**Hand-over after customer visit: cleanroom SCARA arm**

The customer is a contract assembler of optical and electronic modules. It runs its own cells round the clock and pays for its own repairs. It wants a four-axis SCARA robot arm that works over open product without shedding particles on it. We expect to sell 1,000 a year, as a mid-priced product.

**Work**
- Payload 10 kg, reach 500 mm, vertical stroke 200 mm. The largest load is a carrier 250 mm square.
- Seats parts with a downward push of 200 N, at any reach.
- With light loads: first joint 400°/s, second 650°/s, vertical 1,000 mm/s, tool rotation 600°/s.
- First joint swings ±120°, second ±135°, tool ±270°.
- Returns to a taught point within ±0.03 mm.

**Fit**
- The pedestal has M8 threads on a 150 mm square. The tool end must get 100 mm below its top face.
- Headroom above the pedestal is 750 mm. Two fitters lift the arm in, so 26 kg at most.
- Existing grippers clamp on a 25 mm round shaft over 25 mm of length, with a 16 mm clear way through it.
- Grippers need 12 signal lines and two 6 mm air lines at the arm.
- The separate controller runs on single-phase 220 V and feeds 1,750 W of motors in all. An extraction line for 10 mm tube is at the pedestal.

**Conditions**
- ISO class 5 room, dry, 0 to 45 °C. IP20 is enough.
- The load must not sink when power fails, and the arm must know its position after a shutdown.
- Their own fitters must be able to open it without rewiring it.

Our shop and suppliers cover machining, sheet work and welding, most casting and forging methods, plastics and rubber, extrusion, printing, finishing and assembly.

The designer's answer:

### What the cell asks of the joints

Stretched out, 10 kg at 500 mm is 10 × 0.5² = 2.5 kg m² about the first joint, J1. I estimate the arm's own parts bring that to about 4.3. The 200 N push tips the arm with 200 × 0.5 = 100 N m at J1 and 200 × 0.275 = 55 N m at the second joint, J2. A return error of 0.03 mm at 500 mm is 0.06 mrad, so gear backlash in either joint would use up the budget.

### Two links, with the second motor on its own joint

The reach splits into 225 and 275 mm. J2's motor could stand in the base and drive through a belt in the inner arm. That saves little: 1.2 kg at 225 mm adds 0.06 kg m², and the belt would add stretch. So the motor stands on J2's axis inside the outer arm.

Both joints use strain wave units with a built-in crossed roller bearing, size 25 at J1 and size 20 at J2. Each takes torque and tilt in one bought unit without backlash. The circular spline is the output, so the 50 to 1 units reduce by 51. A 100 to 1 unit at J2 would need 108 × 101 = 10,900 rpm for 650°/s, and the motor stops at 6,500.

### One shaft that lifts and turns

A separate screw beside a splined shaft means a second shaft to align and a link between the two. One hollow ball screw spline does both jobs. It is Ø25, as the grippers ask, with an 18 mm bore and a 25 mm lead. A 10 mm lead would need 6,000 rpm at the nut and 6,700 at the motor for 1,000 mm/s.

Two costs follow. When the tool turns, the controller must turn the screw nut with it, or the shaft climbs. The steep lead also back-drives through either nut, so both motors carry brakes. The payload and shaft put 112 N × 25 mm / 2π = 0.45 N m on a nut. The brakes hold 1.4 N m at the screw nut and 13 at the spline nut.

The two belts run at different levels. The tool's gearhead, Ø50, stands inside the loop of the lifting belt with about 2.7 mm on each side, which keeps the arm 130 mm wide.

### Torque, axis by axis

- **J1:** 750 W. The motor gives 2.39 × 51 = 122 N m before losses, so the reducer sets the limits: 39 N m rated, 98 peak. At full load 98 / 4.3 gives 23 rad/s², or 0.3 s to 400°/s.
- **J2:** 400 W, 1.27 × 51 = 65 N m before losses, against limits of 25 rated and 56 peak. At its top speed of 720°/s the motor turns 6,120 rpm.
- **Vertical:** 400 W through 36 and 40 teeth. 1.27 × 40/36 × 2π / 0.025 = 355 N before losses, taken as 300 N rated.
- **Tool:** the square carrier has 10 × 0.25² / 6 = 0.10 kg m². The belt alone, 18 to 40 teeth, gives 1.4 N m and takes 0.8 s to reach 600°/s. A 10 to 1 gearhead lets us rate the axis at 8 N m, which takes 0.14 s. The peak of 16 N m pulls 16 / 0.0318 = 500 N on a belt good for 700.

### Keeping the shaft's dirt inside

A lip seal can't close on a shaft with screw and spline grooves. Welded film bellows cover it above and below the arm. The upper one shuts to 24 mm and still has 32 at the bottom of the stroke. Their outer ends ride on bearings, so the tool's rotation doesn't twist them.

At full speed they swap about 4 l/s, through six vents round the spline nut. The extraction line draws on the arm through the conduit and the base. Foam gaskets close the cover and the base's rear and bottom plates; in a dry room they need only stop dust. The conduit plate has no gasket. Because the arm is closed, its underside has fins below the lifting motor.

### Castings, turned seats and a moulded cover

A base milled from solid starts as about 16 kg of aluminium. At 1,000 a year, gravity die casting in A356 suits the base, both arms and the spline nut housing. Sand cores form the hollows of the base and outer arm. Walls are about 5 mm in the base and the arms, with 2 mm of stock on machined faces.

The castings are used as cast, so the reducers' output screws are tightened gently: 2.5 N m for M4 and 1.1 N m for M3. Sixteen M4 at 3.1 kN each, with friction of 0.15 at 38.5 mm radius, still hold 290 N m against 98.

The J1 ring, J2 adapter and nut carrier centre or clamp bought units, so they are turned from 6061-T6. Belt tension needs a sliding seat, so the motor plates are 5 mm steel with slots. The cover has a curved roof, deep screw flutes and a window. Moulding it in PC-ABS forms them all in one shot. Forming it from sheet would leave the openings to trim and the pads to add.

### Leads over the shoulder

Leading the cables through J1 would need a hollow reducer, with its motor set to one side or hollow too. A conduit from the base to the top of J2 keeps the motor in line and the harness replaceable. Its price is a zone behind the base that the folded arm must not enter.

Both fittings swivel, and a clip under each keeps twist and pull off the plugs. The harness carries the motor and encoder leads, 15 signal lines and two 6 mm air tubes. Absolute encoders keep their turn count from a cell in the base. A second socket takes the new cell before the old one is pulled.

### Building it and opening it again

The J1 motor, ring and reducer go into the base as one unit. The shaft, its nuts and the lower housing are built on the bench and enter the outer arm from below. The drives and belts follow. The nut carrier floats on its screws until the shaft has run its stroke, and is then tightened, so the shaft aligns both nuts.

For service, the upper bellows and its holder come off first. The cover then slides up along the conduit with no plug inside it pulled, because the user panel stays on its own bracket. The base's rear plate comes 50 mm off on its loops, and the inline plugs, the encoder board's sockets and the air unions part it from the harness.

### Verdict on each target

- **Reach and stroke:** met, 500 and 200 mm.
- **10 kg and 200 N:** the vertical drive has 300 N. Stopping a fast downward move at the drive's 900 N peak tips J1 with 900 × 0.5 = 450 N m. That, and 900 × 0.275 = 248 N m at J2, must be worked out against the reducers' moment ratings before release; if either is over, the drive's peak must come down. The tilt on both joint bearings and the arm's sag are to be tested.
- **Speeds, light load:** geared for 450°/s, 720°/s, 1,120 mm/s and 684°/s; cycle to be tested. With heavy loads the controller slows the moves.
- **Swing:** ±132°, ±150° and ±360° meet the target axis by axis. Missed in combination behind the base, where the conduit bars the folded arm. Do the customer's cells need that zone? The 250 mm carrier also limits the fold: at 135° the shaft stands 197 mm from J1, so a corner 177 mm out would hit the base, whose side is 63.5 mm out. The controller must bar those poses too. With a flat side turned to the base's front or side, the carrier clears it by 8 mm above the foot; if the customer needs a corner to point there, that place in the cell must move further out.
- **Return within ±0.03 mm:** to be tested.
- **Pedestal and depth:** met, 150 mm square and 113 mm below its face.
- **Height:** met, 680 mm with the shaft raised. Lifting the 136 mm cover over it would then take 816 mm, so the shaft is run down first, which leaves 616.
- **Mass:** met, 23 kg.
- **Gripper shaft:** met, Ø25 over 29.5 mm, less a flat 1 mm deep, with an 18 mm bore.
- **Gripper lines:** met, 15 signals and two air tubes.
- **Supply and extraction:** met, 750 + 400 + 400 + 200 = 1,750 W on a 220 V controller, and a union for 10 mm tube.
- **Power failure and position:** holding the load and keeping the position are met, by two brakes and the backed-up encoders. How far the load sinks while the brakes close is to be tested. The controller must drop both brakes as soon as the supply fails, and the vertical and tool drivers must hold the load on their stored charge until both have closed. The model doesn't have that yet: its drivers short the windings, which only slows the load.
- **Class 5, IP20 and 0 to 45 °C:** to be tested.
- **Opening without rewiring:** met. Taking the cover right away still means drawing the harness out of the base.
- **Running round the clock:** not shown. The lives of the reducers, ball screw, belts, bellows and harness have to be calculated for the customer's cycle, which we must ask for.
- **Price:** not costed.

Three more weak spots remain. Stops that take a full-speed blow with 10 kg are missed: those of J1 and J2 hold only the drives' peak torque and a slow overrun, so the controller brakes a fast move before them. Stops and buffers that take this blow must be worked out; they may use up the 12° and 15° of spare swing. A belt change also means removing the nut carrier and aligning it again. And if a brake failed, a full fall of the payload would hit the lower stop with an estimated 11 kN. That is 3,000 N m at J2 if nothing gives, so the arm relies on its brakes. At every start, and once a day in cells that run round the clock, the controller drives each motor against its closed brake and, if one slips, lowers the load with the motors before it bars the arm.

A screw prop with extension pieces comes in the box with each arm. Before anyone works under a raised load, the prop is stood on the cell's bed and screwed up until it touches the load. It reaches 200 mm, the whole stroke, and is rated for 500 N: if a brake lets go, the 112 N of payload and shaft come onto it at once and press with up to 224 N.

The model below has no stops for the full-speed blow, no prop, no brake test and no hold on stored charge yet, and its conduit still bars the zone behind the base. Its release waits for the stops, for the check of the reducers' moment loads and for the customer's answer on the zone, as a yes would take the leads through J1 and a hollow reducer: anywhere else behind the base, the conduit would still stand in the arm's sweep. No arm ships without the prop and these duties in its controller.

design.py (build123d, millimetres) builds the pieces and their assembly, and ends with product, the parts list, where each made piece names the folder of its shop programs. Its other words: bodies: what moves as one, the first standing still; joins: how the copies of a body hold; joints: a tree, each at 0 in the pose drawn; stops: copies that meet at the end of a range; couples: gears, screws, belts and cables; springs: their two ends; cables: drawn only; order: each copy with the way it comes from, and how far; show: about six seconds of the product at work; stands: false if it is held, hung or bolted down; mounted: what a wall, door or bench holds; yearly: how many are made in a year; spec: the ratings, loads, sizes and flows of such a product; drives: what moves each axis; tools: tool points with their payload; tolerances: datums, sizes and fits that matter, by piece. Part 1 of 4:

FILE: design.py
"""Four-axis cleanroom SCARA robot: 500 mm reach, 200 mm stroke, 10 kg payload.

J1 stands on the origin. Each arm has its own frame: the joint on its origin, +x along it, z = 0 at its underside.
"""
import math
from collections import namedtuple
from functools import cache

from build123d import *


def polar(radius, *angles):
    return [(radius * math.cos(math.radians(a)), radius * math.sin(math.radians(a))) for a in angles]


def circle_of(diameter, count, first=0):
    return polar(diameter / 2, *(first + 360 * k / count for k in range(count)))


def both_sides(*points):
    return [(x, side * y) for x, y in points for side in (1, -1)]


def shifted(points, dx):
    return [(x + dx, y) for x, y in points]


def belt_centres(belt):
    """Distance between a nut pulley and its drive pulley."""
    free = BELT_PITCH * (belt.teeth - (NUT_TEETH + belt.pinion) / 2)
    return round((free + math.sqrt(free**2 - 2 * (BELT_PITCH * (NUT_TEETH - belt.pinion) / math.pi) ** 2)) / 4, 1)


def pulley_d(teeth):
    return teeth * BELT_PITCH / math.pi - 2 * BELT_LAND


# A group of like holes: kind is "plain", "tapped" or "blind" (tapped); they start at z and run down (way -1) or up (1).
Holes = namedtuple("Holes", "kind size at z depth way", defaults=[-1])
PITCH = {3: 0.5, 4: 0.7, 5: 0.8, 6: 1, 8: 1.25}
CLEAR = {3: 3.4, 4: 4.5, 5: 5.5, 6: 6.6, 8: 9}
RUN_OUT = 2.5  # pitches of core hole under a blind thread
LEAD_IN = 0.5  # chamfer on seats and spigots
PLAY = 0.03  # taken off a spigot that centres
SHAFT_PLAY = 0.02  # taken off a shaft that slides into its hub
STOCK = 2  # machining stock on castings
DRAFT = 2
WALL, RIB, CAST_FILLET = 5, 4, 3  # cast walls, ribs and inside corners

# Axes
INNER_LENGTH, OUTER_LENGTH, STROKE = 225, 275, 200
J1_RANGE, J2_RANGE, J4_RANGE = 132, 150, 360
J1_POSE, J2_POSE = -94, 95  # from the stretched arm that points away from the base's rear
RING_Z, INNER_Z, OUTER_Z = 168.5, 184.5, 244

# Servo motors; the sizes of their flanges are the usual 80 and 60 mm frames
Servo = namedtuple("Servo", "frame corner length flange pilot circle screw shaft reach key tip brake")
J1_MOTOR = Servo(80, 104, 107, 8, 70, 90, 6, 19, 40, 6, 6, 0)
J2_MOTOR = Servo(60, 79, 86, 7, 50, 70, 5, 14, 30, 5, 5, 0)
J3_MOTOR = Servo(60, 79, 118, 7, 50, 70, 5, 14, 30, 5, 4, 32)
J4_MOTOR = Servo(60, 79, 86, 7, 50, 70, 5, 14, 20, 5, 0, 16)  # short shaft and flat brake: it stands under the cover's slope
MOTOR_PILOT, ENCODER_LENGTH, PLUG_HEIGHT = 3, 17, 10
J3_SHOULDER_D, J3_SHOULDER = 17, MOTOR_PILOT + 1.5  # the J3 shaft's bearing seat stands proud of the pilot, so the pulley that is drawn against it runs clear of the motor

# Strain wave units with a hat-shaped flexspline and a crossed roller bearing, sizes 25 and 20
Reducer = namedtuple("Reducer", "outside circle screw race height spline spline_circle width teeth hub hub_from shaft_end flange_ring spline_ring")
J1_REDUCER = Reducer(110, 102, 4, 87, 34, 85, 77, 10, 63.5, 30, -12, 21, 92, 66)
J2_REDUCER = Reducer(90, 84, 3, 70, 29, 70, 62, 8.5, 50.8, 22, -11, 14, 74, 53)
REDUCER_RATIO, REDUCER_SCREWS, OUTPUT_SCREWS, FLEX_FLANGE, FACE_GROOVE, GENERATOR_WEB = 50, 12, 16, 3, 1.2, 6
J1_SEAL, J2_SEAL, SEAL_WIDTH = 47, 35, 7  # ISO 6194 lip seals on the wave generators' hubs
GREASE_CAP, GREASE_THROAT = 47, 44  # rubber-coated end caps that keep the grease at the wave generators, and the shoulder that they are pressed to

# Ball screw spline 25 x 25 and its two nuts
QUILL_D, QUILL_BORE, QUILL_LEAD = 25, 18, 25
QUILL_Z, QUILL_LENGTH = 87, 593
QUILL_FLAT = (10, 22, 1)  # from, to, depth
NUT_D, NUT_RING, NUT_FLANGE, NUT_CIRCLE, NUT_SEAT_CIRCLE = 43.5, 56, 72, 64, 36
NUT_FLANGE_FROM, NUT_FLANGE_T, NUT_RING_LENGTH = 7.5, 6, 21
SCREW_NUT_LENGTH, SPLINE_NUT_LENGTH = 55, 67

# HTD 5M belt drives. The J4 belt carries the joint's whole torque: 250 N rated and 500 N at the peak, on 8 teeth of its drive pulley
Belt = namedtuple("Belt", "teeth width z pinion")  # pinion: the drive pulley's teeth
J3_BELT, J4_BELT, NUT_TEETH = Belt(105, 15, 38, 36), Belt(65, 20, 8.5, 18), 40
BELT_PITCH, BELT_FLOAT, BELT_LAND, BELT_BACK = 5, 1, 0.57, 1.2
BELT_TOOTH = [(0.6, 1.9), (1.1, 1.55), (1.4, 0.95), (1.55, 0)]
J3_X, J4_X = OUTER_LENGTH - belt_centres(J3_BELT), OUTER_LENGTH - belt_centres(J4_BELT)
PULLEY_WIDTH, PULLEY_FLANGE, END_WASHER = J4_BELT.width + 2 * BELT_FLOAT, 1.5, (4.3, 20, 2.5)
PULLEY_RECESS, PULLEY_WEB, PULLEY_POCKET, PULLEY_BORE = 4, 5, 47, 27
GROOVE_D, GROOVE_DEPTH, TOOTH_TIP = 3.2, 2.16, 0.5  # the HTD 5M groove: a round bottom that opens over the radii of the teeth's tips
PULLEY_HOLES = Holes("plain", CLEAR[5], circle_of(NUT_SEAT_CIRCLE, 4, 45), PULLEY_RECESS + PULLEY_WEB, PULLEY_WEB)

# Planetary gearhead of J4
GEAR_RATIO, GEAR_D, GEAR_BODY, GEAR_LENGTH, GEAR_PILOT, GEAR_CIRCLE, GEAR_SHAFT, GEAR_REACH, GEAR_KEY, GEAR_TIP = 10, 50, 36, 50, 35, 44, 12, 29, 4, 12
GEAR_SHOULDER = 5  # the end screw draws the pulley against it

# Base
BASE_R, BASE_FRONT, BASE_NOSE_R, BASE_CORNER_R, BASE_REAR = 63.5, 59.5, 120, 56, 135
FOOT_WIDTH, FOOT_REAR, FOOT_EDGE, FOOT_CROWN, FOOT_CORNER = 175, 130, 12, 14.5, 7
FOOT_RELIEF, FOOT_RELIEF_WIDTH = 1.5, 124
FOOT_PITCH, FOOT_FIRST = 150, -46  # four M8 bolts on a 150 square
FOOT_SEAT, DOWEL_D, DOWEL_Y, DOWEL_SLOT = 11, 6, 57, 3
COLLAR_D, COLLAR_Z, COLLAR_BLEND = 135, 148, 5
BASE_FLOOR, BASE_CEILING, BASE_FRAME = 14, 157, 6
REAR_OPENING, REAR_MIDDLE = (88, 122, 10), 85  # width, height, corner
BOTTOM_OPENING, BOTTOM_SEAT_Z = (-42.5, 53, 85, 14), 4.5  # from, to, width, corner: the J1 motor and its plugs pass
GASKET_LAND, BOTTOM_LAP = 4.5, 12.5  # by which the gasket's rebate and the bottom plate overlap the opening
CONDUIT_X, CONDUIT_THREAD = 112, 32
CONDUIT_WAY = (CONDUIT_X - 25, CONDUIT_X + 20, 58, 6.5)  # from, to, width, corner: the fitting's nut, the anchor and the plugs pass
TOP_PLATE_FROM, TOP_PLATE_WIDTH, TOP_PLATE_T = CONDUIT_WAY[0] - 2.5, 96, 4
J1_STOP_R, J1_STOP_ANGLE = 87, 30
FOOT_HOLES = Holes("plain", CLEAR[8], both_sides((FOOT_FIRST, FOOT_PITCH / 2), (FOOT_FIRST + FOOT_PITCH, FOOT_PITCH / 2)), 0, FOOT_CROWN, 1)
FOOT_SEATS = Holes("plain", 32, both_sides((FOOT_FIRST - 4, FOOT_PITCH / 2 + 4), (FOOT_FIRST + FOOT_PITCH, FOOT_PITCH / 2 + 5.5)), FOOT_SEAT + 10, 10)  # they run out over the foot's edge
RING_TAPS = Holes("blind", 5, circle_of(122, 8, 22.5), RING_Z, 12)
J1_STOP_TAPS = Holes("tapped", 8, polar(J1_STOP_R, J1_STOP_ANGLE, -J1_STOP_ANGLE), RING_Z, RING_Z - BASE_CEILING)
TOP_PLATE_TAPS = Holes("tapped", 4, both_sides((103, 41), (125, 41)), RING_Z - TOP_PLATE_T, RING_Z - TOP_PLATE_T - BASE_CEILING)
BOTTOM_TAPS = Holes("tapped", 4, [(-50, 0), (60.5, 0), *both_sides((5, 50))], BOTTOM_SEAT_Z, BASE_FLOOR - BOTTOM_SEAT_Z, 1)
EARTH_PAD, EARTH_SEAT = 11, BASE_FLOOR + 1.5  # a bare pad and a screw for each earth lead
BASE_EARTH_TAPS = Holes("tapped", 4, [(106, y) for y in (-17, 0, 17)], FOOT_RELIEF, EARTH_SEAT - FOOT_RELIEF, 1)
BASE_EARTH_SEATS = Holes("plain", 14, BASE_EARTH_TAPS.at, EARTH_SEAT + STOCK, STOCK)
REAR = Plane((BASE_REAR, 0, 0), (0, 1, 0), (1, 0, 0))  # the base's rear face: x across, y up, z outward
REAR_TAPS = Holes("tapped", 4, [(y, z) for y in (-51, 51) for z in (24, 85, 146)], 0, BASE_FRAME)

# J1 ring, which carries the motor below and the reducer above
RING_T, RING_SPIGOT, RING_RECESS, RING_THROAT, RING_MARK = 11, 10, 2, 40, 62
RING_SPIGOT_D = J1_REDUCER.outside - 0.12  # its seat is too wide for the boring head, and is milled
RING_HOLES = Holes("plain", 5.8, RING_TAPS.at, RING_T, RING_T)  # ISO 273 coarse
RING_SINKS = Holes("plain", 10, RING_TAPS.at, RING_T, 5.5)
RING_REDUCER_TAPS = Holes("blind", 4, circle_of(J1_REDUCER.circle, REDUCER_SCREWS), RING_T - RING_RECESS, 8)
RING_MOTOR_TAPS = Holes("blind", 6, circle_of(J1_MOTOR.circle, 4, 45), -RING_SPIGOT, 13.5, 1)
J1_REDUCER_Z = RING_Z + RING_T - RING_RECESS

# Inner arm
INNER_ROOT_R, INNER_TIP_R, INNER_HEIGHT, INNER_EDGE = 61, 55, 49, 2
INNER_WEB, J1_SKIRT_D, J1_SKIRT_DEPTH, J2_PILOT_DEPTH = 9, 112, 22.5, 7
J1_SEAT = J1_REDUCER_Z + J1_REDUCER.height - INNER_Z
J2_SEAT = INNER_HEIGHT - J2_PILOT_DEPTH
LUG_X, LUG_LENGTH, LUG_WIDTH, LUG_DEPTH = 85, 10, 34, 14  # meets the J1 stops
ZERO_NOTCH, ZERO_MARK = (2, 5), (8, 1.5)  # the notch's width and height; the marks' length and depth. At zero a 2 mm blade enters both marks of a joint
J2_STOP_R, J2_STOP_ANGLE, J2_STOP_PAD, J2_STOP_SEAT = 58, 14, 15, INNER_HEIGHT + 1
CAP_D, CAP_T, CAP_BORE, CAP_SPIGOT, CAP_HOLLOW, CAP_RING, CAP_CIRCLE = 104, 3, 86, 5, 76, 82, 95
CAP_PLAY, CAP_FIT = 0.4, 0.1  # taken off the rim and the spigot
CAP_HOLES = Holes("plain", CLEAR[3], circle_of(CAP_CIRCLE, 4, 45), 0, CAP_T)
CAP_JACKS = Holes("tapped", 3, circle_of(CAP_CIRCLE, 2), 0, CAP_T)  # two screws push the cap out of its seat
CAP_SINK = 6.9
# The output screws are tightened to 2.5 N m (J1) and 1.1 N m (J2): their heads press the casting with under 140 MPa, and each circle carries over twice its joint's peak torque
J1_SPLINE_HOLES = Holes("plain", CLEAR[4], circle_of(J1_REDUCER.spline_circle, OUTPUT_SCREWS), J1_SEAT + INNER_WEB, INNER_WEB)
J2_SPLINE_HOLES = Holes("plain", CLEAR[3], shifted(circle_of(J2_REDUCER.spline_circle, OUTPUT_SCREWS), INNER_LENGTH), J2_SEAT, INNER_WEB)
J1_CAP_TAPS = Holes("blind", 3, CAP_HOLES.at, INNER_HEIGHT - CAP_T, 6)
J2_CAP_TAPS = Holes("blind", 3, shifted(CAP_HOLES.at, INNER_LENGTH), CAP_T, 6, 1)
J2_STOP_TAPS = Holes("blind", 8, shifted(polar(J2_STOP_R, 180 - J2_STOP_ANGLE, 180 + J2_STOP_ANGLE), INNER_LENGTH), J2_STOP_SEAT, 14)
J2_STOP_SEATS = Holes("plain", 18, J2_STOP_TAPS.at, J2_STOP_SEAT + STOCK, STOCK)

# Outer arm
OUTER_REAR_R, OUTER_NOSE_R, OUTER_NOSE_FLAT, OUTER_HEIGHT = 61.5, 65, 63.5, 70
RIM_INSET = OUTER_HEIGHT * math.tan(math.radians(DRAFT))
RIM_WIDTH, RIM_DEPTH = 9, 6
J2_FLANGE_Z = INNER_Z + J2_SEAT + J2_REDUCER.height - OUTER_Z
J2_WEB, J2_HUB_D, J2_HUB_RIBS, ADAPTER_SPIGOT = 6, 100, range(45, 360, 54), 56
J2_DECK = J2_FLANGE_Z + J2_WEB
DECK, J4_DECK, DECK_CORNER, BOSS_D, PLATE_BOSS_D, BOSS_DEPTH = 50, 21, 8.5, 14, 12, 16  # seats of the drives
NOSE_BORE, NOSE_PAD, BELT_WAY = 80, -0.5, (22, 34)
FIN_FROM, FIN_PITCH, FIN_COUNT, FIN_T, FIN_HEIGHT, FIN_LENGTH = 138, 6, 8, 3.4, 4, 90
PLATE_SLOTS = both_sides((-22, 38.5), (22, 38.5))  # their screws stand clear of the J3 belt
COVER_SCREWS = both_sides((219, 54), *polar(51, 105))
HOUSING_SCREWS = both_sides((-6, 49), (-77, 35))
J2_FLANGE_HOLES = Holes("plain", CLEAR[3], circle_of(J2_REDUCER.circle, REDUCER_SCREWS), J2_DECK, J2_WEB)
J3_PLATE_TAPS = Holes("blind", 5, shifted(PLATE_SLOTS, J3_X), DECK, 11.5)
J4_PLATE_TAPS = Holes("blind", 5, shifted(PLATE_SLOTS, J4_X), J4_DECK, 11.5)
BRACKET_TAPS = Holes("blind", 5, both_sides((38, 41)), DECK, 11.5)
CARRIER_AT = polar(44.5, 0, 105, -105)
CARRIER_TAPS = Holes("blind", 5, shifted(CARRIER_AT, OUTER_LENGTH), DECK, 11.5)
COVER_TAPS = Holes("blind", 4, COVER_SCREWS, OUTER_HEIGHT, 9.5)
HOUSING_TAPS = Holes("blind", 5, shifted(HOUSING_SCREWS, OUTER_LENGTH), NOSE_PAD, 11.5, 1)
J2_BUFFER_TAP = Holes("tapped", 8, [(J2_STOP_R, 0)], 1, J2_DECK + STOCK - 1, 1)
J2_BUFFER_SEAT = Holes("plain", 18, J2_BUFFER_TAP.at, -1, 2, 1)

# J2 motor adapter
ADAPTER_D, ADAPTER_T, ADAPTER_NOSE, ADAPTER_THROAT, ADAPTER_RING = 90, 10, 5.5, 28, 53
ADAPTER_HOLES = Holes("plain", CLEAR[3], J2_FLANGE_HOLES.at, ADAPTER_T, ADAPTER_T)
ADAPTER_TAPS = Holes("tapped", 5, circle_of(J2_MOTOR.circle, 4, 45), ADAPTER_T, ADAPTER_T)

# Spline nut housing, the teal belt cover under the nose; z = 0 at its joint face
HOUSING_STEPS = [(42.5, 7), (41, 17), (39.5, 30)]  # radius, depth
HOUSING_MARK = (3, 0.5, 11)  # zero mark of J4: its width, its depth, and how far under the joint face it ends
HOUSING_TAIL, HOUSING_TAIL_R, HOUSING_TAIL_ROOT, HOUSING_TAIL_DEPTH = 85.5, 28, 39, 14
HOUSING_RAMP, RAMP_BLENDS = (-36, -84), (60, 30)  # where the underside starts to rise, and where it is level again
HOUSING_NECK, HOUSING_DEPTH, HOUSING_THROAT = 60, 50.5, 50
HOUSING_ROOM, HOUSING_SPIGOT, HOUSING_LUG = 76, 3, 6
SPLINE_NUT_Z = J4_BELT.z - PULLEY_WIDTH / 2 + PULLEY_RECESS
HOUSING_SEAT = SPLINE_NUT_Z - NUT_FLANGE_FROM - NUT_FLANGE_T - NOSE_PAD
HOUSING_RING_END = HOUSING_SEAT + NUT_FLANGE_T - NUT_RING_LENGTH - 0.5
VENT_COUNT, VENT_WIDTH = 6, 19  # between the nut's screws: the lower bellows breathes 3.8 l/s through them at full speed
VENT_FLOOR = [(37.6, -14), (35.8, -17), (35.4, -26.5), (31.5, -26.5), (23, -35.5)]  # radius and z
HOUSING_HOLES = Holes("plain", CLEAR[5], HOUSING_SCREWS, 0, HOUSING_LUG + 1)
HOUSING_SINKS = Holes("plain", 10, HOUSING_SCREWS, -HOUSING_LUG - 2, 4, 1)
HOUSING_NUT_TAPS = Holes("blind", 4, circle_of(NUT_CIRCLE, 6, 30), HOUSING_SEAT, 7.5)

# Screw nut carrier. It has no spigot: it floats on its screws until the quill has been run through its stroke, so the shaft aligns the two nuts.
# Its bell stands over the turning nut and is the quill's lower stop; z = 0 on the deck
SCREW_NUT_Z = J3_BELT.z + J3_BELT.width / 2 + BELT_FLOAT - PULLEY_RECESS
CARRIER_D, CARRIER_T, CARRIER_HUB, CARRIER_HUB_TOP = 100, 10, 76, 25
BELL_D, BELL_BORE, BELL_MOUTH, BELL_ROOF = 54, 46, 27, 5
CARRIER_SEAT = SCREW_NUT_Z + NUT_FLANGE_FROM + NUT_FLANGE_T - DECK
CARRIER_RING_END = CARRIER_SEAT - NUT_FLANGE_T + NUT_RING_LENGTH + 0.5
BELL_TOP = SCREW_NUT_Z + SCREW_NUT_LENGTH - DECK + 1.5 + BELL_ROOF
CARRIER_HOLES = Holes("plain", 5.8, CARRIER_AT, 0, CARRIER_T, 1)  # ISO 273 coarse
CARRIER_NUT_HOLES = Holes("plain", CLEAR[4], circle_of(NUT_CIRCLE, 6, 30), CARRIER_SEAT, CARRIER_HUB_TOP - CARRIER_SEAT, 1)

# Motor plates. A tensioning jig, hooked into both pull holes, draws a plate back with 120 N (J3) or 500 N (J4) while its screws are tightened
PLATE_LENGTH, PLATE_EDGE, PLATE_T, PLATE_SLIDE, PLATE_CORNER = 66, 7.5, 5, 8, 4
PULL_HOLES = Holes("plain", 6, both_sides((0, PLATE_SLOTS[0][1])), PLATE_T, PLATE_T)
J3_MOTOR_TAPS = Holes("tapped", 5, circle_of(J3_MOTOR.circle, 4, 45), PLATE_T, PLATE_T)
GEAR_HOLES = Holes("plain", CLEAR[4], circle_of(GEAR_CIRCLE, 4), PLATE_T, PLATE_T)

# Top cover, in the outer arm's frame
GASKET_T, GASKET_SQUEEZED, COVER_PAD = 1.5, 1, 7  # pads under the cover's screws set the squeeze
COVER_Z, COVER_TOP, COVER_INSET, COVER_WALL, COVER_DRAFT = OUTER_HEIGHT + GASKET_SQUEEZED, 206, 6, 3, 1.5
COVER_KNEE, COVER_SLOPE, COVER_BROW, COVER_CREST, COVER_BLEND = 88, 18.5, 324, 33, 4.5
COVER_SHOULDERS = [(-62, (47, 14), (61, 52)), (COVER_KNEE, (48, 17), (62, 48)), (COVER_BROW, (48, 7), (62, 19))]  # x; half width and drop, twice
NECK_D, NECK_FROM, NECK_TOP, NECK_FLARE, NECK_BLEND = 50, 162, 176, 11, 2
WAVE_WASHER = (4.3, 9, 0.5)  # DIN 137, keeps the cover's screws tight as the plastic creeps
FLUTE_D, FLUTE_DRAFT = 10.5, 1
WINDOW = (-40, 146, 46, 12)  # from, to, width, corner: the panel lies under it, and the cover lifts off over the elbow
# Foam seals the window to the panel. A screw at each corner draws the panel against a pad under the roof, so the pads set the squeeze, and the bracket's bends don't
WINDOW_GASKET_T, WINDOW_GAP, WINDOW_GASKET_END, WINDOW_GASKET_CORNER = 3, 2, 6, 20  # free and squeezed; the width of its front end, and its corners there
WINDOW_PAD, WINDOW_SLOT, PAD_NOTCH = (11, 5.8), (6, 3.8), (14, 6)  # length and width of a pad, of its screw's slot and of its room in the foam
WINDOW_WASHER, SLOPE_WASHER = (3.2, 7, 0.5), (3.2, 9, 0.8)  # ISO 7089 and ISO 7093: each covers its slot

# User panel and the bracket under it; they stay on the arm with the harness when the cover comes off
PANEL_T, PANEL_REAR_R, PANEL_RUN, PANEL_WIDTH = 2, 46.5, 80, 65
PANEL_Z, WINDOW_SCREW_Y = COVER_TOP - COVER_WALL - WINDOW_GAP, 26.5
PANEL_SCREWS, SLOPE_SCREWS = both_sides((-33, 13), (27, 18.5)), both_sides((71, WINDOW_SCREW_Y))
WINDOW_SCREWS = both_sides((-22, WINDOW_SCREW_Y))  # at the window's rear, through the panel into the bracket
LAMP_X, BUTTON_X, AIR_PORTS, SOCKET_RUN = 36, 62, both_sides((76, 12)), 31
LAMP_THREAD, BUTTON_THREAD, AIR_THREAD, LAMP_DEPTH = 16, 12, 12, 16
D_SUB_CUT, D_SUB_PITCH, D_SUB_FRAME, D_SUB_BACK, D_SUB_DEPTH = (11.5, 28), 33.3, 4, 10.8, 10  # DA-15 to IEC 60807
CLINCH_NUT = (3, 4.2, 0.9, 6.3, 1.5)  # thread; shank and its length; body and its height
BRACKET_T, BRACKET_X, BRACKET_WIDTH, BRACKET_FOOT = 4, 55, 62, (31, 46.5, 96)
BRACKET_TOP, BRACKET_EARTH = PANEL_Z - PANEL_T, (24, 116)
BRACKET_HATCH, BRACKET_SLOT = (-26, 21, 42, 4), 26  # in its top, for the anchor and the lamp: from, to, width, corner
BRACKET_WINDOW = (130, BRACKET_TOP - 13, 44, 8)  # in its leg: from, to, width, corner

# Base plates
SHEET_T, REAR_PLATE, REAR_SHIM = 2, (116, 140, 5), (4, 8, GASKET_SQUEEZED)  # the shims lie in the gasket's holes and set its squeeze
POWER_AT, SIGNAL_AT, USER_AT, EXHAUST_AT, EARTH_AT = (-23, 77), (-24, 119), (9, 73), (7, 101), (2, 138)
REAR_AIR, BATTERY_AT, BATTERY_CLIP_AT = [(32, 66.5), (32, 84.5)], (29, 119), (12, 124)
POWER_THREAD, SIGNAL_THREAD, USER_THREAD, EXHAUST_THREAD, SOCKET_FLAT = 28, 25, 16, 16, 1
BOARD_SIZE, BOARD_CORNER, BOARD_AT, BOARD_T, BOARD_STAND, STANDOFF_D = (76, 30), 2, (0, 42), 1.6, 8, 4.2
BOARD_HOLES = [(x, y) for x in (-34, 34) for y in (-11, 11)]
BOARD_SOCKETS = {"J1": (-17, 9), "J2": (-17, -9), "J3": (17, 9), "J4": (17, -9), "trunk": (0, 0), "battery": (-29, 3.6), "next battery": (-29, -3.6)}
STUD_HOLES = Holes("plain", 4, [EARTH_AT, BATTERY_CLIP_AT], SHEET_T, SHEET_T)  # drilled: clinched parts need closer holes than the laser cuts
STANDOFF_HOLES = Holes("plain", STANDOFF_D, [(BOARD_AT[0] + x, BOARD_AT[1] + y) for x, y in BOARD_HOLES], SHEET_T, SHEET_T)

# Collars, bellows and their holders
COLLAR_OD, COLLAR_T, COLLAR_NOSE, COLLAR_NOSE_D, COLLAR_SLIT, PINCH_AT, PINCH_SEAT = 38, 11, 3.5, 28.5, 1.5, 15.8, 3.5
TOOL_END, STOP_GAP = 29.5, 0.5
HOLDER_D, HOLDER_LENGTH, HOLDER_LIP, HOLDER_THROAT = 50, 14, 1.5, 34
BEARING = (25, 37, 7)  # 6805
BORE_RING, SHAFT_RING = (38.8, 34.2, 1.5), (23.8, 27.3, 1.2)  # snap rings: groove, free edge, thickness
CIRCLIP_GROOVE, CIRCLIP_T, CIRCLIP_BACK, CIRCLIP_LUG, CIRCLIP_GAP = 23.9, 1.2, 3, 4.4, 4.2  # DIN 471, 16 kN: it places and backs each stop collar
BUFFER_T, BUFFER_WALL, BUFFER_GRIP = 10, 2.5, 0.8  # a quill buffer takes the 22 J of a full fall with the payload in about 5.5 mm, with 11 kN
HOLDER_SEAT = HOLDER_LIP + BEARING[2]
LOWER_COLLAR_Z, UPPER_COLLAR_Z = QUILL_Z + TOOL_END, QUILL_Z + QUILL_LENGTH
HOLDER_STANDOFF = COLLAR_T + COLLAR_NOSE - HOLDER_LIP  # from a collar's outer face to its holder
LOWER_STOP_Z = OUTER_Z + SPLINE_NUT_Z - SPLINE_NUT_LENGTH - STOP_GAP
UPPER_STOP_Z = OUTER_Z + DECK + BELL_TOP + STROKE + STOP_GAP
UPPER_FOLDS, UPPER_R, LOWER_FOLDS, LOWER_R, CUFF_T, CUFF_GRIP, BAND_WIDTH, BAND_T = 20, 42, 21, 44, 1.2, 0.2, 12, 0.8
BELLOWS_FILM, FOLD_SHUT = 0.3, 1.2  # rings of film, welded edge to edge, and the height of a shut fold: the upper bellows shuts to 24, and has 32 at full stroke
J1_BUFFER, J2_BUFFER = (19, 14, 13, 8), (17, 10, 13, 8)  # outside, height; head that it caps

# Conduit
CONDUIT_D, FITTING_D, FITTING_BORE, SWIVEL_D = 34.5, 40, 26, 44  # NW29 conduit
SWIVEL_HEIGHT = 15  # at the base the wide ring ends under the inner arm, which passes over it at its stops, and a narrower collar goes on from there
ELBOW_D, ELBOW_KNEE, ELBOW_ANGLE, ELBOW_LENGTH = 37, 38, 45, 42
SLEEVE_D, SLEEVE_COLLAR, SLEEVE_HEIGHT = 38, 21, 65
SWIVEL_STUB = 12  # threaded end of a fitting
CONDUIT_ARCH = [((133, -10, 434), (0.22, 0.15, 1)), ((160, 65, 568), (-0.1, 1, 0.85)), ((114, 180, 593), (-0.8, 0.9, -0.4))]  # points and headings

# Harness anchors. One lies under each fitting's lock nut and holds the harness in a lined clip, so that the joints' twist and pull end there
CLIP_D, CLIP_WIDTH, CLIP_BAND, CLIP_LINER, CLIP_LIP, CLIP_SCREW, CLIP_END = 20, 12, 0.8, 1.5, 1.2, 17.5, 23.5
CLIP_AXIS, CLIP_POST = CLIP_D / 2 + CLIP_LINER + CLIP_BAND, (5, 7.1, 12)  # the post is a clinched standoff: thread, outside, length
ANCHOR_T, ANCHOR_D, ANCHOR_WIDTH, ANCHOR_DROP, ANCHOR_TAB = 2, 39, 24, 30, 7.5
ANCHOR_BACK = CLIP_AXIS + CLIP_POST[2]

# Inline plugs of the leads in the base, by which the rear plate and the harness come apart
Plug = namedtuple("Plug", "poles width height")
MOTOR_PLUG, USER_PLUG, PAIR_PLUG, SOCKET_HALF, PLUG_HALF = Plug(6, 14, 10), Plug(16, 18, 8), Plug(2, 8, 6), 18, 12  # the halves' lengths, mated

# Panel fittings
LOCK_NUTS = {12: (1, 14, 3), 16: (1, 19, 3), 25: (1.5, 30, 4), 28: (1.5, 32, 4), 32: (1.5, 35, 4.5)}  # thread: pitch, width, thickness
SOCKET_SIZE, BULKHEAD_DEPTH, AIR_TUBE, TERMINAL_T = (14, 18), 16, 6, 0.8  # a socket's height and depth
EARTH_WASHER = (4.3, 8, 0.5)  # DIN 6798, bites into the bare metal under each earth terminal and each screw of the user panel

BOTTOM = (Align.CENTER, Align.CENTER, Align.MIN)
CUT = Mode.SUBTRACT


# ---- Features that many pieces share

def section(*points):
    """Half section through the z axis, from (radius, z) points."""
    return Face(Wire.make_polygon([(r, 0, z) for r, z in points]))


def post(d, z0, z1, at=((0, 0),), mode=Mode.ADD):
    with Locations(*[(x, y, min(z0, z1)) for x, y in at]):
        Cylinder(d / 2, abs(z1 - z0), align=BOTTOM, mode=mode)


def block(x0, x1, y0, y1, z0, z1, mode=Mode.ADD):
    with Locations(((x0 + x1) / 2, (y0 + y1) / 2, (z0 + z1) / 2)):
        Box(abs(x1 - x0), abs(y1 - y0), abs(z1 - z0), mode=mode)


def turn(*points, at=((0, 0),), mode=Mode.ADD):
    """A revolved feature about z, at each of the places."""
    with Locations(*at):
        add(Solid.revolve(section(*points), 360, Axis.Z), mode=mode)


def seat(d, mouth, floor, x=0):
    """A bored seat with a lead-in at its mouth."""
    way = math.copysign(1, floor - mouth)
    turn((0, mouth), (d / 2 + LEAD_IN, mouth), (d / 2, mouth + way * LEAD_IN), (d / 2, floor), (0, floor), at=[(x, 0)], mode=CUT)


def cone(d, z0, z1, at=((0, 0),), mode=Mode.ADD, draft=DRAFT):
    """A cast boss or cored hole, d across at z0 and narrowing toward z1."""
    turn((0, z0), (d / 2, z0), (d / 2 - abs(z1 - z0) * math.tan(math.radians(draft)), z1), (0, z1), at=at, mode=mode)


def core_out(d, mouth, floor, at=((0, 0),)):
    """A cored recess with a rounded floor."""
    with BuildPart(mode=Mode.PRIVATE) as pin:
        cone(d, mouth, floor)
        fillet(pin.edges().filter_by_position(Axis.Z, floor - 0.1, floor + 0.1), STOCK)
    with Locations(*at):
        add(pin.part, mode=CUT)


def drill(*groups, plane=Plane.XY):
    for h in groups:
        steps = [(0, 0), (h.size / 2, 0), (h.size / 2, h.depth)]
        if h.kind == "blind":
            core, end = (h.size - PITCH[h.size]) / 2, h.depth + RUN_OUT * PITCH[h.size]
            steps += [(core, h.depth), (core, end), (0, end + core * math.tan(math.radians(20)))]
        else:
            steps += [(0, h.depth)]
        turn(*[(r, h.z + h.way * d) for r, d in steps], at=[plane.location * Pos(x, y) for x, y in h.at], mode=CUT)


def link_plan(r0, r1, length, flat=None, x=0, z=0):
    """Two circles and their tangents; flat cuts the far one square."""
    lean = math.asin((r0 - r1) / length)
    (ax, ay), (bx, by) = polar(r0, 90 - math.degrees(lean))[0], polar(r1, 90 - math.degrees(lean))[0]
    with BuildSketch() as plan:
        with BuildLine():
            ThreePointArc((ax, ay), (-r0, 0), (ax, -ay))
            Line((ax, -ay), (length + bx, -by))
            ThreePointArc((length + bx, -by), (length + r1, 0), (length + bx, by))
            Line((length + bx, by), (ax, ay))
        make_face()
        if flat:
            with Locations((length + flat, 0)):
                Rectangle(r1, 2 * r1, align=(Align.MIN, Align.CENTER), mode=CUT)
    return Pos(x, 0, z) * plan.sketch.face()


def rounded(x0, x1, width, corner, plane=Plane.XY, y=0):
    with BuildSketch(plane) as plan:
        with Locations(((x0 + x1) / 2, y)):
            RectangleRounded(x1 - x0, width, corner)
    return plan.sketch.face()


def slot(start, end, width, plane=Plane.XY):
    with BuildSketch(plane) as plan:
        SlotCenterPoint(((start[0] + end[0]) / 2, (start[1] + end[1]) / 2), end, width)
    return plan.sketch.face()


def outline(points, plane=Plane.XY):
    return plane * Face(Wire.make_polygon(points))


def level(z):
    return Plane.XY.offset(z)


def mark_ends(x):
    return [(x + side * ZERO_MARK[0] / 2, 0) for side in (-1, 1)]


def zero_mark(x, z, into):
    """A short groove along x."""
    extrude(slot(*mark_ends(x), ZERO_NOTCH[0], level(z)), ZERO_MARK[1], into, mode=CUT)


UP, DOWN = (0, 0, 1), (0, 0, -1)


# ---- Base

def base_plan(inset, rear, z):
    """Round in front, a little flattened at the nose, and boxed behind."""
    half, corner, nose = BASE_R - inset, BASE_CORNER_R - inset, BASE_NOSE_R - inset
    centre = BASE_NOSE_R - BASE_FRONT
    swing = math.asin((half - corner) / (nose - corner))
    side_x, joint = centre - (nose - corner) * math.cos(swing), (centre - nose * math.cos(swing), nose * math.sin(swing))
    with BuildSketch(level(z)) as plan:
        with BuildLine():
            Polyline((side_x, -half), (rear, -half), (rear, half), (side_x, half))
            RadiusArc((side_x, half), joint, -corner)
            RadiusArc(joint, (joint[0], -joint[1]), -nose)
            RadiusArc((joint[0], -joint[1]), (side_x, -half), -corner)
        make_face()
    return plan.sketch.face()


@cache
def base_skin():
    """The outside as cast, with its stock. The die parts on y = 0."""
    half, extra = FOOT_WIDTH / 2, 2 * STOCK + 0.5
    with BuildPart() as skin:
        with BuildSketch(Plane.YZ.offset(-BASE_R - 20)):  # crowned foot
            with BuildLine():
                ThreePointArc((-half, FOOT_EDGE), (0, FOOT_CROWN), (half, FOOT_EDGE))
                Polyline((half, FOOT_EDGE), (half, -10), (-half, -10), (-half, FOOT_EDGE))
            make_face()
        extrude(amount=BASE_REAR + BASE_R + 60)
        extrude(base_plan(0, BASE_REAR + 20, 0), RING_Z + 10, UP)
        fillet(skin.edges().filter_by(lambda e: FOOT_EDGE < e.center().Z < FOOT_CROWN + 0.1 and -BASE_R - 1 < e.center().X < BASE_REAR + 19 and abs(e.center().Y) < BASE_R + 1), 3)
        for side in (1, -1):  # broken edges along the deck
            extrude(outline([(side * BASE_R, RING_Z - 2), (side * (BASE_R - 12), RING_Z + 10), (side * BASE_R, RING_Z + 10)], Plane.YZ), BASE_REAR + 20, (1, 0, 0), mode=CUT)
        turn((0, COLLAR_Z - 12), (COLLAR_D / 2 - 10, COLLAR_Z - 12), (COLLAR_D / 2, COLLAR_Z), (COLLAR_D / 2, RING_Z + 10), (0, RING_Z + 10))
        fillet(skin.edges().filter_by(lambda e: COLLAR_Z - 12 < e.bounding_box().min.Z and e.bounding_box().max.Z < COLLAR_Z + 0.1), COLLAR_BLEND)
        front, rear = -BASE_FRONT - 0.5, BASE_REAR + extra
        lean = half * math.tan(math.radians(1.5))
        with BuildSketch(level(-10)) as foot_plan:
            side = [(front + lean, half), (FOOT_REAR, half), (rear - lean, BASE_R + 3)]
            Polygon((front, 0), *[(x, -y) for x, y in side], (rear, 0), *side[::-1], align=None)
            fillet(foot_plan.vertices().filter_by(lambda v: abs(v.Y) > half - 1), FOOT_CORNER)
        room = extrude(foot_plan.sketch.face(), RING_Z + 30, UP, mode=Mode.PRIVATE).fuse(Solid.make_box(COLLAR_D, FOOT_WIDTH, 100, Plane((-COLLAR_D, -half, COLLAR_Z - 40))))
        add(room, mode=Mode.INTERSECT)
        extrude(outline([(0, -extra), (half + 1, lean - extra), (half + 1, RING_Z + extra - lean), (0, RING_Z + extra), (-half - 1, RING_Z + extra - lean), (-half - 1, lean - extra)], Plane.YZ), 300, both=True, mode=Mode.INTERSECT)
    return skin.part


def bottom_plan(lap, z=0):
    """The opening in the sole, grown by lap."""
    start, end, width, corner = BOTTOM_OPENING
    return rounded(start - lap, end + lap, width + 2 * lap, corner + lap, level(z))


def rear_plan(width, height, corner, plane=Plane.XY):
    return rounded(-width / 2, width / 2, height, corner, plane, REAR_MIDDLE)


@cache
def base_room(prints=12):
    """The sand core: the hollow, and the top, bottom and rear openings that it stands in."""
    with BuildPart() as room:
        extrude(base_plan(WALL, BASE_REAR - BASE_FRAME, BASE_FLOOR), BASE_CEILING - BASE_FLOOR, UP)
        fillet(room.edges().filter_by(lambda e: e.bounding_box().size.Z < 1 or e.center().X > BASE_REAR / 2), CAST_FILLET)
        bore = J1_REDUCER.outside / 2 - STOCK
        turn((bore, BASE_CEILING + 1), (bore, COLLAR_Z), (BASE_R - WALL + 1, COLLAR_Z - 10), (COLLAR_D / 2 - 1, COLLAR_Z - 10), (COLLAR_D / 2 - 1, BASE_CEILING + 1), mode=CUT)
        cone(EARTH_PAD, BASE_FLOOR, EARTH_SEAT + STOCK, BASE_EARTH_TAPS.at, CUT)
        post(2 * bore, COLLAR_Z - 11, RING_Z + 5 + prints)
        extrude(bottom_plan(0, -5 - prints), BASE_FLOOR + 6 + prints, UP)
        extrude(rear_plan(*REAR_OPENING, REAR.offset(-BASE_FRAME - 1)), BASE_FRAME + 6 + prints, (1, 0, 0))
    return room.part


def make_base():
    with BuildPart() as base:
        add(base_skin())
        add(base_room(), mode=CUT)
        block(-100, BASE_REAR, -100, 100, 0, RING_Z, Mode.INTERSECT)  # sole, deck and rear face
        block(-100, 200, -FOOT_RELIEF_WIDTH / 2, FOOT_RELIEF_WIDTH / 2, -1, FOOT_RELIEF, CUT)
        extrude(bottom_plan(BOTTOM_LAP + 1), BOTTOM_SEAT_Z, UP, mode=CUT)
        extrude(bottom_plan(GASKET_LAND, BOTTOM_SEAT_Z), GASKET_SQUEEZED, UP, mode=CUT)  # sets the gasket's squeeze
        seat(J1_REDUCER.outside, RING_Z, RING_Z - RING_SPIGOT - 1)
        extrude(rounded(TOP_PLATE_FROM, BASE_REAR + 20, TOP_PLATE_WIDTH, 7, level(RING_Z - TOP_PLATE_T)), TOP_PLATE_T, UP, mode=CUT)
        extrude(rounded(*CONDUIT_WAY, level(BASE_CEILING - 1)), RING_Z - BASE_CEILING, UP, mode=CUT)
        post(DOWEL_D, 0, FOOT_CROWN + 3, [(FOOT_FIRST, DOWEL_Y)], CUT)
        extrude(slot((FOOT_FIRST, -DOWEL_Y - DOWEL_SLOT / 2), (FOOT_FIRST, -DOWEL_Y + DOWEL_SLOT / 2), DOWEL_D), FOOT_CROWN + 3, UP, mode=CUT)
        drill(FOOT_HOLES, FOOT_SEATS, RING_TAPS, J1_STOP_TAPS, TOP_PLATE_TAPS, BOTTOM_TAPS, BASE_EARTH_TAPS, BASE_EARTH_SEATS)
        drill(REAR_TAPS, plane=REAR)
    return base.part


# ---- Inner arm

@cache
def inner_arm_casting():
    """As cast, with stock in both joints. The die parts at the underside."""
    tip = [(INNER_LENGTH, 0)]
    with BuildSketch() as pockets:  # between the hubs, parted by a long rib and a cross rib
        add(link_plan(INNER_ROOT_R - WALL - 0.5, INNER_TIP_R - WALL - 0.5, INNER_LENGTH))
        Circle(INNER_ROOT_R, mode=CUT)
        with Locations(*tip):
            Circle(INNER_TIP_R - 1, mode=CUT)
        with Locations((LUG_X, 0)):
            Rectangle(LUG_LENGTH, 200, mode=CUT)
            Rectangle(200, WALL, align=(Align.MIN, Align.CENTER), mode=CUT)
        with Locations((INNER_LENGTH, 0)):
            Rectangle(2 * J2_STOP_R + 16, 44, mode=CUT)
        fillet(pockets.vertices(), 4)
    with BuildPart() as arm:
        extrude(link_plan(INNER_ROOT_R, INNER_TIP_R, INNER_LENGTH), INNER_HEIGHT, UP, taper=DRAFT)
        fillet(arm.edges().group_by(Axis.Z)[-1], INNER_EDGE)
        for pocket in pockets.faces():
            extrude(pocket, INNER_HEIGHT - WALL, UP, taper=DRAFT, mode=CUT)
        fillet(arm.edges().filter_by_position(Axis.Z, INNER_HEIGHT - WALL - 0.1, INNER_HEIGHT - WALL + 0.1), CAST_FILLET - 1)
        extrude(rounded(LUG_X - LUG_LENGTH / 2, LUG_X + LUG_LENGTH / 2, LUG_WIDTH, 3), LUG_DEPTH, DOWN, taper=DRAFT)
        cone(J2_STOP_PAD, INNER_HEIGHT, J2_STOP_SEAT + STOCK, J2_STOP_TAPS.at)
        core_out(J1_SKIRT_D - 2 * STOCK, 0, J1_SKIRT_DEPTH - STOCK)
        core_out(J1_REDUCER.spline - 2 * STOCK, J1_SKIRT_DEPTH - STOCK, J1_SEAT - STOCK)
        core_out(CAP_BORE - 2 * STOCK, INNER_HEIGHT, J1_SEAT + INNER_WEB + STOCK)
        cone(GREASE_THROAT - 2 * STOCK, J1_SEAT - STOCK, J1_SEAT + INNER_WEB + STOCK, mode=CUT)
        core_out(CAP_BORE - 2 * STOCK, 0, J2_SEAT - INNER_WEB - STOCK, tip)
        core_out(J2_REDUCER.spline - 2 * STOCK, INNER_HEIGHT, J2_SEAT + STOCK, tip)
        cone(GREASE_THROAT - 2 * STOCK, J2_SEAT - INNER_WEB - STOCK, J2_SEAT + STOCK, tip, CUT)
    return arm.part


def make_inner_arm():
    with BuildPart() as arm:
        add(inner_arm_casting())
        seat(J1_SKIRT_D, 0, J1_SKIRT_DEPTH)
        seat(J1_REDUCER.spline, J1_SKIRT_DEPTH, J1_SEAT)
        seat(GREASE_CAP, J1_SEAT + INNER_WEB, J1_SEAT + INNER_WEB - SEAL_WIDTH)
        post(CAP_D, INNER_HEIGHT - CAP_T, INNER_HEIGHT, mode=CUT)
        seat(CAP_BORE, INNER_HEIGHT - CAP_T, J1_SEAT + INNER_WEB)
        seat(J2_REDUCER.spline, INNER_HEIGHT, J2_SEAT, INNER_LENGTH)
        seat(GREASE_CAP, J2_SEAT - INNER_WEB, J2_SEAT - INNER_WEB + SEAL_WIDTH, INNER_LENGTH)
        post(GREASE_THROAT, 0, INNER_HEIGHT, [(0, 0), (INNER_LENGTH, 0)], CUT)
        post(CAP_D, 0, CAP_T, [(INNER_LENGTH, 0)], CUT)
        seat(CAP_BORE, CAP_T, J2_SEAT - INNER_WEB, INNER_LENGTH)
        block(-INNER_ROOT_R - 1, -J1_SKIRT_D / 2 + 1, -ZERO_NOTCH[0] / 2, ZERO_NOTCH[0] / 2, 0, ZERO_NOTCH[1], CUT)
        zero_mark(INNER_LENGTH - OUTER_REAR_R, INNER_HEIGHT, DOWN)
        drill(J1_SPLINE_HOLES, J2_SPLINE_HOLES, J1_CAP_TAPS, J2_CAP_TAPS, J2_STOP_SEATS, J2_STOP_TAPS)
    return arm.part


# ---- Outer arm

def outer_plan(inset, z):
    return link_plan(OUTER_REAR_R - inset, OUTER_NOSE_R - inset, OUTER_LENGTH, OUTER_NOSE_FLAT - inset, z=z)


def toward_wall(x, y, reach=30):
    """The point that lies further out from (x, y), square to the outer arm's wall."""
    away = Vector(x - min(max(x, 0), OUTER_LENGTH), y).normalized() * reach
    return x + away.X, y + away.Y


def housing_plan(radius, tail_r, tail_root, z, x=0):
    """The drum round the spline nut and the tail under the belt."""
    with BuildSketch(level(z)) as plan:
        with Locations((x, 0)):
            Circle(radius)
        add(link_plan(tail_r, tail_root, HOUSING_TAIL, x=x - HOUSING_TAIL))
    return plan.sketch.face()


@cache
def outer_arm_skin():
    """The outside as cast, with its stock. The die parts at the underside."""
    with BuildPart() as skin:
        extrude(outer_plan(0, 0), OUTER_HEIGHT + STOCK, UP, taper=DRAFT)
        for k in range(FIN_COUNT):  # cooling fins under the J3 drive
            x = FIN_FROM - k * FIN_PITCH
            extrude(rounded(x - FIN_T / 2, x + FIN_T / 2, FIN_LENGTH, 1, level(1)), FIN_HEIGHT + 1, DOWN, taper=2 * DRAFT)
        extrude(link_plan(45, 57, HOUSING_TAIL - 6, x=OUTER_LENGTH - HOUSING_TAIL + 3, z=1), 1 + STOCK - NOSE_PAD, DOWN, taper=10)  # pad for the nut housing
        cone(J2_REDUCER.outside - 2 * STOCK, 0, J2_FLANGE_Z - STOCK, mode=CUT)
    return skin.part

@cache
def outer_arm_room(prints=14):
    """The sand core: the hollow between the bosses, and the openings that it stands in."""
    with BuildPart() as room:
        extrude(outer_plan(WALL, WALL), OUTER_HEIGHT - RIM_DEPTH - WALL, UP, taper=DRAFT)
        fillet(room.edges().group_by(Axis.Z)[0], CAST_FILLET)
        extrude(outer_plan(RIM_INSET + RIM_WIDTH, OUTER_HEIGHT + STOCK), RIM_DEPTH + STOCK + 1, DOWN)
        post(J2_HUB_D, 0, J2_DECK + STOCK, mode=CUT)
        for end in polar(2 * OUTER_REAR_R, *J2_HUB_RIBS):
            extrude(slot((0, 0), end, RIB), J2_DECK + STOCK, UP, mode=CUT)
        extrude(slot((0, 0), (J2_STOP_R + 1, 0), BOSS_D + 2), J2_DECK + STOCK, UP, mode=CUT)
        for places, d in ((J3_PLATE_TAPS.at, PLATE_BOSS_D), (BRACKET_TAPS.at + CARRIER_TAPS.at, BOSS_D)):
            for x, y in places:
                extrude(slot((x, y), toward_wall(x, y), d, level(DECK + STOCK)), BOSS_DEPTH + STOCK, DOWN, mode=CUT)
        for (x, y), twin in zip(J4_PLATE_TAPS.at[2:], HOUSING_TAPS.at[2:]):  # these two holes share a boss, tied to the wall by a rib
            extrude(slot((x, y), twin, PLATE_BOSS_D), J4_DECK + STOCK, UP, mode=CUT)
            extrude(slot((x, y), toward_wall(x, y), RIB), J4_DECK - 1, UP, mode=CUT)
        for holes, top in ((J4_PLATE_TAPS, J4_DECK + STOCK), (HOUSING_TAPS, J4_DECK - 1)):
            for x, y in holes.at[:2]:
                extrude(slot((x, y), toward_wall(x, y), PLATE_BOSS_D), top, UP, mode=CUT)
        for x, y in COVER_SCREWS:
            extrude(slot((x, y), toward_wall(x, y), 11, level(OUTER_HEIGHT + STOCK)), BOSS_DEPTH, DOWN, mode=CUT)
        extrude(outer_plan(RIM_INSET + RIM_WIDTH, OUTER_HEIGHT + STOCK), prints, UP)
        post(ADAPTER_SPIGOT - 2 * STOCK, J2_FLANGE_Z - STOCK, J2_DECK + STOCK + 1)
        extrude(housing_plan(NOSE_BORE / 2 - STOCK, *BELT_WAY, -prints, OUTER_LENGTH), prints + WALL + 1, UP)
    return room.part


def make_outer_arm():
    with BuildPart() as arm:
        add(outer_arm_skin())
        add(outer_arm_room(), mode=CUT)
        block(-100, 400, -100, 100, OUTER_HEIGHT, 100, CUT)  # rim
        block(FIN_FROM + FIN_PITCH / 2, 400, -100, 100, -10, NOSE_PAD, CUT)
        seat(J2_REDUCER.outside, 0, J2_FLANGE_Z)
        post(ADAPTER_D + 0.6, J2_DECK, J2_DECK + STOCK + 1, mode=CUT)
        seat(ADAPTER_SPIGOT, J2_DECK, J2_FLANGE_Z)
        seat(NOSE_BORE, NOSE_PAD, DECK + STOCK + 1, OUTER_LENGTH)
        for x0, x1, half, z in deck_cuts():
            extrude(rounded(x0, x1, 2 * half, DECK_CORNER, level(z)), STOCK + 1, UP, mode=CUT)
        post(CARRIER_D + 2, DECK, DECK + STOCK + 1, [(OUTER_LENGTH, 0)], CUT)
        zero_mark(-OUTER_REAR_R, 0, UP)
        drill(J2_FLANGE_HOLES, J3_PLATE_TAPS, J4_PLATE_TAPS, BRACKET_TAPS, CARRIER_TAPS, COVER_TAPS, HOUSING_TAPS, J2_BUFFER_SEAT, J2_BUFFER_TAP)
    return arm.part


def deck_cuts():
    """The milled seats of the bracket and both motor plates: from, to, half width, height."""
    return [(BRACKET_FOOT[0] - 13, J3_X + PLATE_LENGTH / 2 + 6, BRACKET_FOOT[2] / 2 + 1, DECK), (J4_X - PLATE_LENGTH / 2 - 6, J4_X + PLATE_LENGTH / 2 + 6, PLATE_SLOTS[0][1] + PLATE_EDGE + 1, J4_DECK)]


# ---- Spline nut housing

def ramp(lift):
    """All that lies above the tail's underside, which rises toward the small pulley."""
    start, end = HOUSING_RAMP
    low, high = lift - HOUSING_STEPS[-1][1], lift - HOUSING_TAIL_DEPTH
    with BuildSketch() as side:
        Polygon((60, low), (60, 20), (-130, 20), (-130, high), (end, high), (start, low), align=None)
        for x, radius in zip(HOUSING_RAMP, RAMP_BLENDS):
            fillet(side.vertices().filter_by_position(Axis.X, x - 0.1, x + 0.1), radius)
    return Plane.XZ * side.sketch.face()


@cache
def housing_vents():
    """Air ways from the belt's room, round the nut's flange and outer ring, into the neck."""
    top = HOUSING_SPIGOT + STOCK
    with BuildPart() as vents:
        with BuildPart(mode=Mode.PRIVATE) as spoke:
            extrude(rounded(VENT_WIDTH, HOUSING_ROOM, VENT_WIDTH + 1, 1, level(top)), HOUSING_DEPTH, DOWN, taper=DRAFT)
        with PolarLocations(0, VENT_COUNT):
            add(spoke.part)
        turn((0, top), (HOUSING_ROOM / 2, top), *VENT_FLOOR, (0, VENT_FLOOR[-1][1]), mode=Mode.INTERSECT)
    return vents.part


@cache
def nut_housing_casting():
    """As cast, with its stock. The die parts at the joint face."""
    with BuildPart() as hollow:  # room for the belt
        extrude(link_plan(BELT_WAY[0], BELT_WAY[1] + 0.5, HOUSING_TAIL, x=-HOUSING_TAIL, z=HOUSING_SPIGOT + STOCK), HOUSING_SPIGOT - HOUSING_SEAT, DOWN, taper=DRAFT)
        extrude(rounded(HOUSING_RAMP[1], -HOUSING_ROOM / 2 - 2, 2 * BELT_WAY[0] - 1, 10, level(HOUSING_SEAT + STOCK)), 20, DOWN, taper=2 * DRAFT)
        extrude(rounded(-HOUSING_ROOM, -NUT_RING / 2, VENT_WIDTH - 2, 3, level(HOUSING_SEAT + STOCK)), 16, DOWN, taper=DRAFT)  # opens into the rearmost vent
        extrude(ramp(3.5), 60, both=True, mode=Mode.INTERSECT)
    with BuildPart() as housing:
        top = STOCK
        for k, (radius, depth) in enumerate(HOUSING_STEPS):
            cone(2 * radius, top, -depth)
            extrude(link_plan(HOUSING_TAIL_R - k, HOUSING_TAIL_ROOT - 0.7 * k, HOUSING_TAIL, x=-HOUSING_TAIL, z=top), top + depth, DOWN, taper=DRAFT)
            top = -depth
        extrude(ramp(0), 60, both=True, mode=Mode.INTERSECT)
        turn((0, top + 3), (HOUSING_NECK / 2 + 2.5, top + 3), (HOUSING_NECK / 2 + 2, top - 2), (HOUSING_NECK / 2 + 0.3, top - 5), (HOUSING_NECK / 2 - 0.3, -HOUSING_DEPTH), (0, -HOUSING_DEPTH))
        for x, y in HOUSING_SCREWS:  # lugs, with a gusset on each side
            extrude(slot((x, y), (x, y / 2), 14, level(STOCK)), HOUSING_LUG + STOCK, DOWN, taper=3 * DRAFT)
            with BuildSketch(level(STOCK), mode=Mode.PRIVATE) as web:
                Polygon((x - 18, y * 0.7), (x + 18, y * 0.7), (x + 4, y + math.copysign(4, y)), (x - 4, y + math.copysign(4, y)), align=None)
            extrude(web.sketch.face(), STOCK + 3, DOWN, taper=3 * DRAFT)
        cone(NOSE_BORE + 2 * STOCK, STOCK, HOUSING_SPIGOT + STOCK)
        width, sunk, end = HOUSING_MARK
        for (_, above), (radius, depth) in zip(HOUSING_STEPS, HOUSING_STEPS[1:]):  # the zero mark follows the steps
            x = radius - (depth - above) * math.tan(math.radians(DRAFT)) - sunk + width / 2
            extrude(slot((x, 0), (x + width, 0), width, level(-depth)), depth - max(above, end), UP, taper=DRAFT, mode=CUT)
        add(hollow.part, mode=CUT)
        add(housing_vents(), mode=CUT)
        cone(HOUSING_ROOM - 2 * STOCK, HOUSING_SPIGOT + STOCK, HOUSING_SEAT + STOCK, mode=CUT)
        cone(NUT_RING - 2 * STOCK, HOUSING_SEAT + STOCK, HOUSING_RING_END + STOCK, mode=CUT)
        cone(HOUSING_THROAT, HOUSING_RING_END + STOCK, -HOUSING_DEPTH, mode=CUT)
    return housing.part


def make_nut_housing():
    with BuildPart() as housing:
        add(nut_housing_casting())
        pilot = (NOSE_BORE - PLAY) / 2
        turn((0, HOUSING_SPIGOT), (pilot - LEAD_IN, HOUSING_SPIGOT), (pilot, HOUSING_SPIGOT - LEAD_IN), (pilot, 0), (150, 0), (150, 20), (0, 20), mode=CUT)
        post(HOUSING_ROOM, HOUSING_SEAT, HOUSING_SPIGOT, mode=CUT)
        seat(NUT_RING, HOUSING_SEAT, HOUSING_RING_END)
        drill(HOUSING_HOLES, HOUSING_SINKS, HOUSING_NUT_TAPS)
    return housing.part


# ---- Top cover

def roof_height(x):
    return COVER_TOP - max(x - COVER_KNEE, 0) * math.tan(math.radians(COVER_SLOPE))


def roof_section(x, top, middle, edge, wall):
    """Flat crest and a rounded shoulder on each side."""
    crest, bulge, eave = (COVER_CREST - 0.3 * wall, top - wall), (middle[0] - 0.8 * wall, top - middle[1] - 0.65 * wall), (edge[0] - 0.8 * wall, top - edge[1] - 0.65 * wall)
    right, left = ([Vector(x, side * y, z) for y, z in (crest, bulge, eave, (eave[0], 0))] for side in (1, -1))
    return Wire([Edge.make_line(left[0], right[0]), Edge.make_three_point_arc(*right[:3]), Edge.make_line(*right[2:]), Edge.make_line(right[3], left[3]), Edge.make_line(left[3], left[2]), Edge.make_three_point_arc(*left[2::-1])])


@cache
def cover_body(wall=0):
    """The cover as one solid; with a wall, the room inside it."""
    stations = [roof_section(x, roof_height(x), middle, edge, wall) for x, middle, edge in COVER_SHOULDERS]
    brow = COVER_SHOULDERS[-1]
    stations.append(roof_section(brow[0] + 12 - wall, roof_height(brow[0]) - 11, *brow[1:], wall))
    neck, lean = NECK_D / 2 - wall, math.tan(math.radians(NECK_FLARE))
    with BuildPart() as body:
        extrude(outer_plan(COVER_INSET + wall, COVER_Z), COVER_TOP - COVER_Z + 5, UP, taper=COVER_DRAFT)
        add(Solid.make_loft(stations, ruled=True), mode=Mode.INTERSECT)
        sides = body.faces().filter_by(lambda f: f.bounding_box().min.Z < COVER_Z + 1).edges()
        fillet(sides.filter_by(lambda e: e.bounding_box().min.Z > COVER_Z + 1), COVER_BLEND - wall)
        step = NECK_FROM - wall
        turn((0, 120), (neck + 2 + (step - 120) * lean, 120), (neck + 2, step), (neck + 0.2, step + 1), (neck - 0.2, NECK_TOP), (0, NECK_TOP), at=[(OUTER_LENGTH, 0)])
        fillet(body.edges(Select.NEW), NECK_BLEND + wall)
        for x, y in COVER_SCREWS:  # flutes down to the screws
            depth = COVER_TOP - COVER_Z - COVER_WALL + wall
            extrude(slot((x, y), toward_wall(x, y), FLUTE_D + 2 * wall + 2 * depth * math.tan(math.radians(FLUTE_DRAFT)), level(COVER_TOP + 0.5)), depth + 0.5, DOWN, taper=FLUTE_DRAFT, mode=CUT)
    return body.part


def slope_frame(run=0, lift=0):
    """On the panel's slope, so far down from its knee: x runs downhill."""
    return Pos(COVER_KNEE, 0, PANEL_Z) * Rot(0, COVER_SLOPE, 0) * Pos(run, 0, lift)


SLOPE_ROOF = (COVER_TOP - PANEL_Z) * math.cos(math.radians(COVER_SLOPE))  # from the panel to the roof's outside
WINDOW_RUN = (WINDOW[1] - COVER_KNEE) / math.cos(math.radians(COVER_SLOPE))
PADS_AT = WINDOW_SCREWS + [(slope_frame(run, SLOPE_ROOF / 2).position.X, y) for run, y in SLOPE_SCREWS]


def ovals(length, width, at, z):
    """Slots along x."""
    return [slot((x - (length - width) / 2, y), (x + (length - width) / 2, y), width, level(z)) for x, y in at]
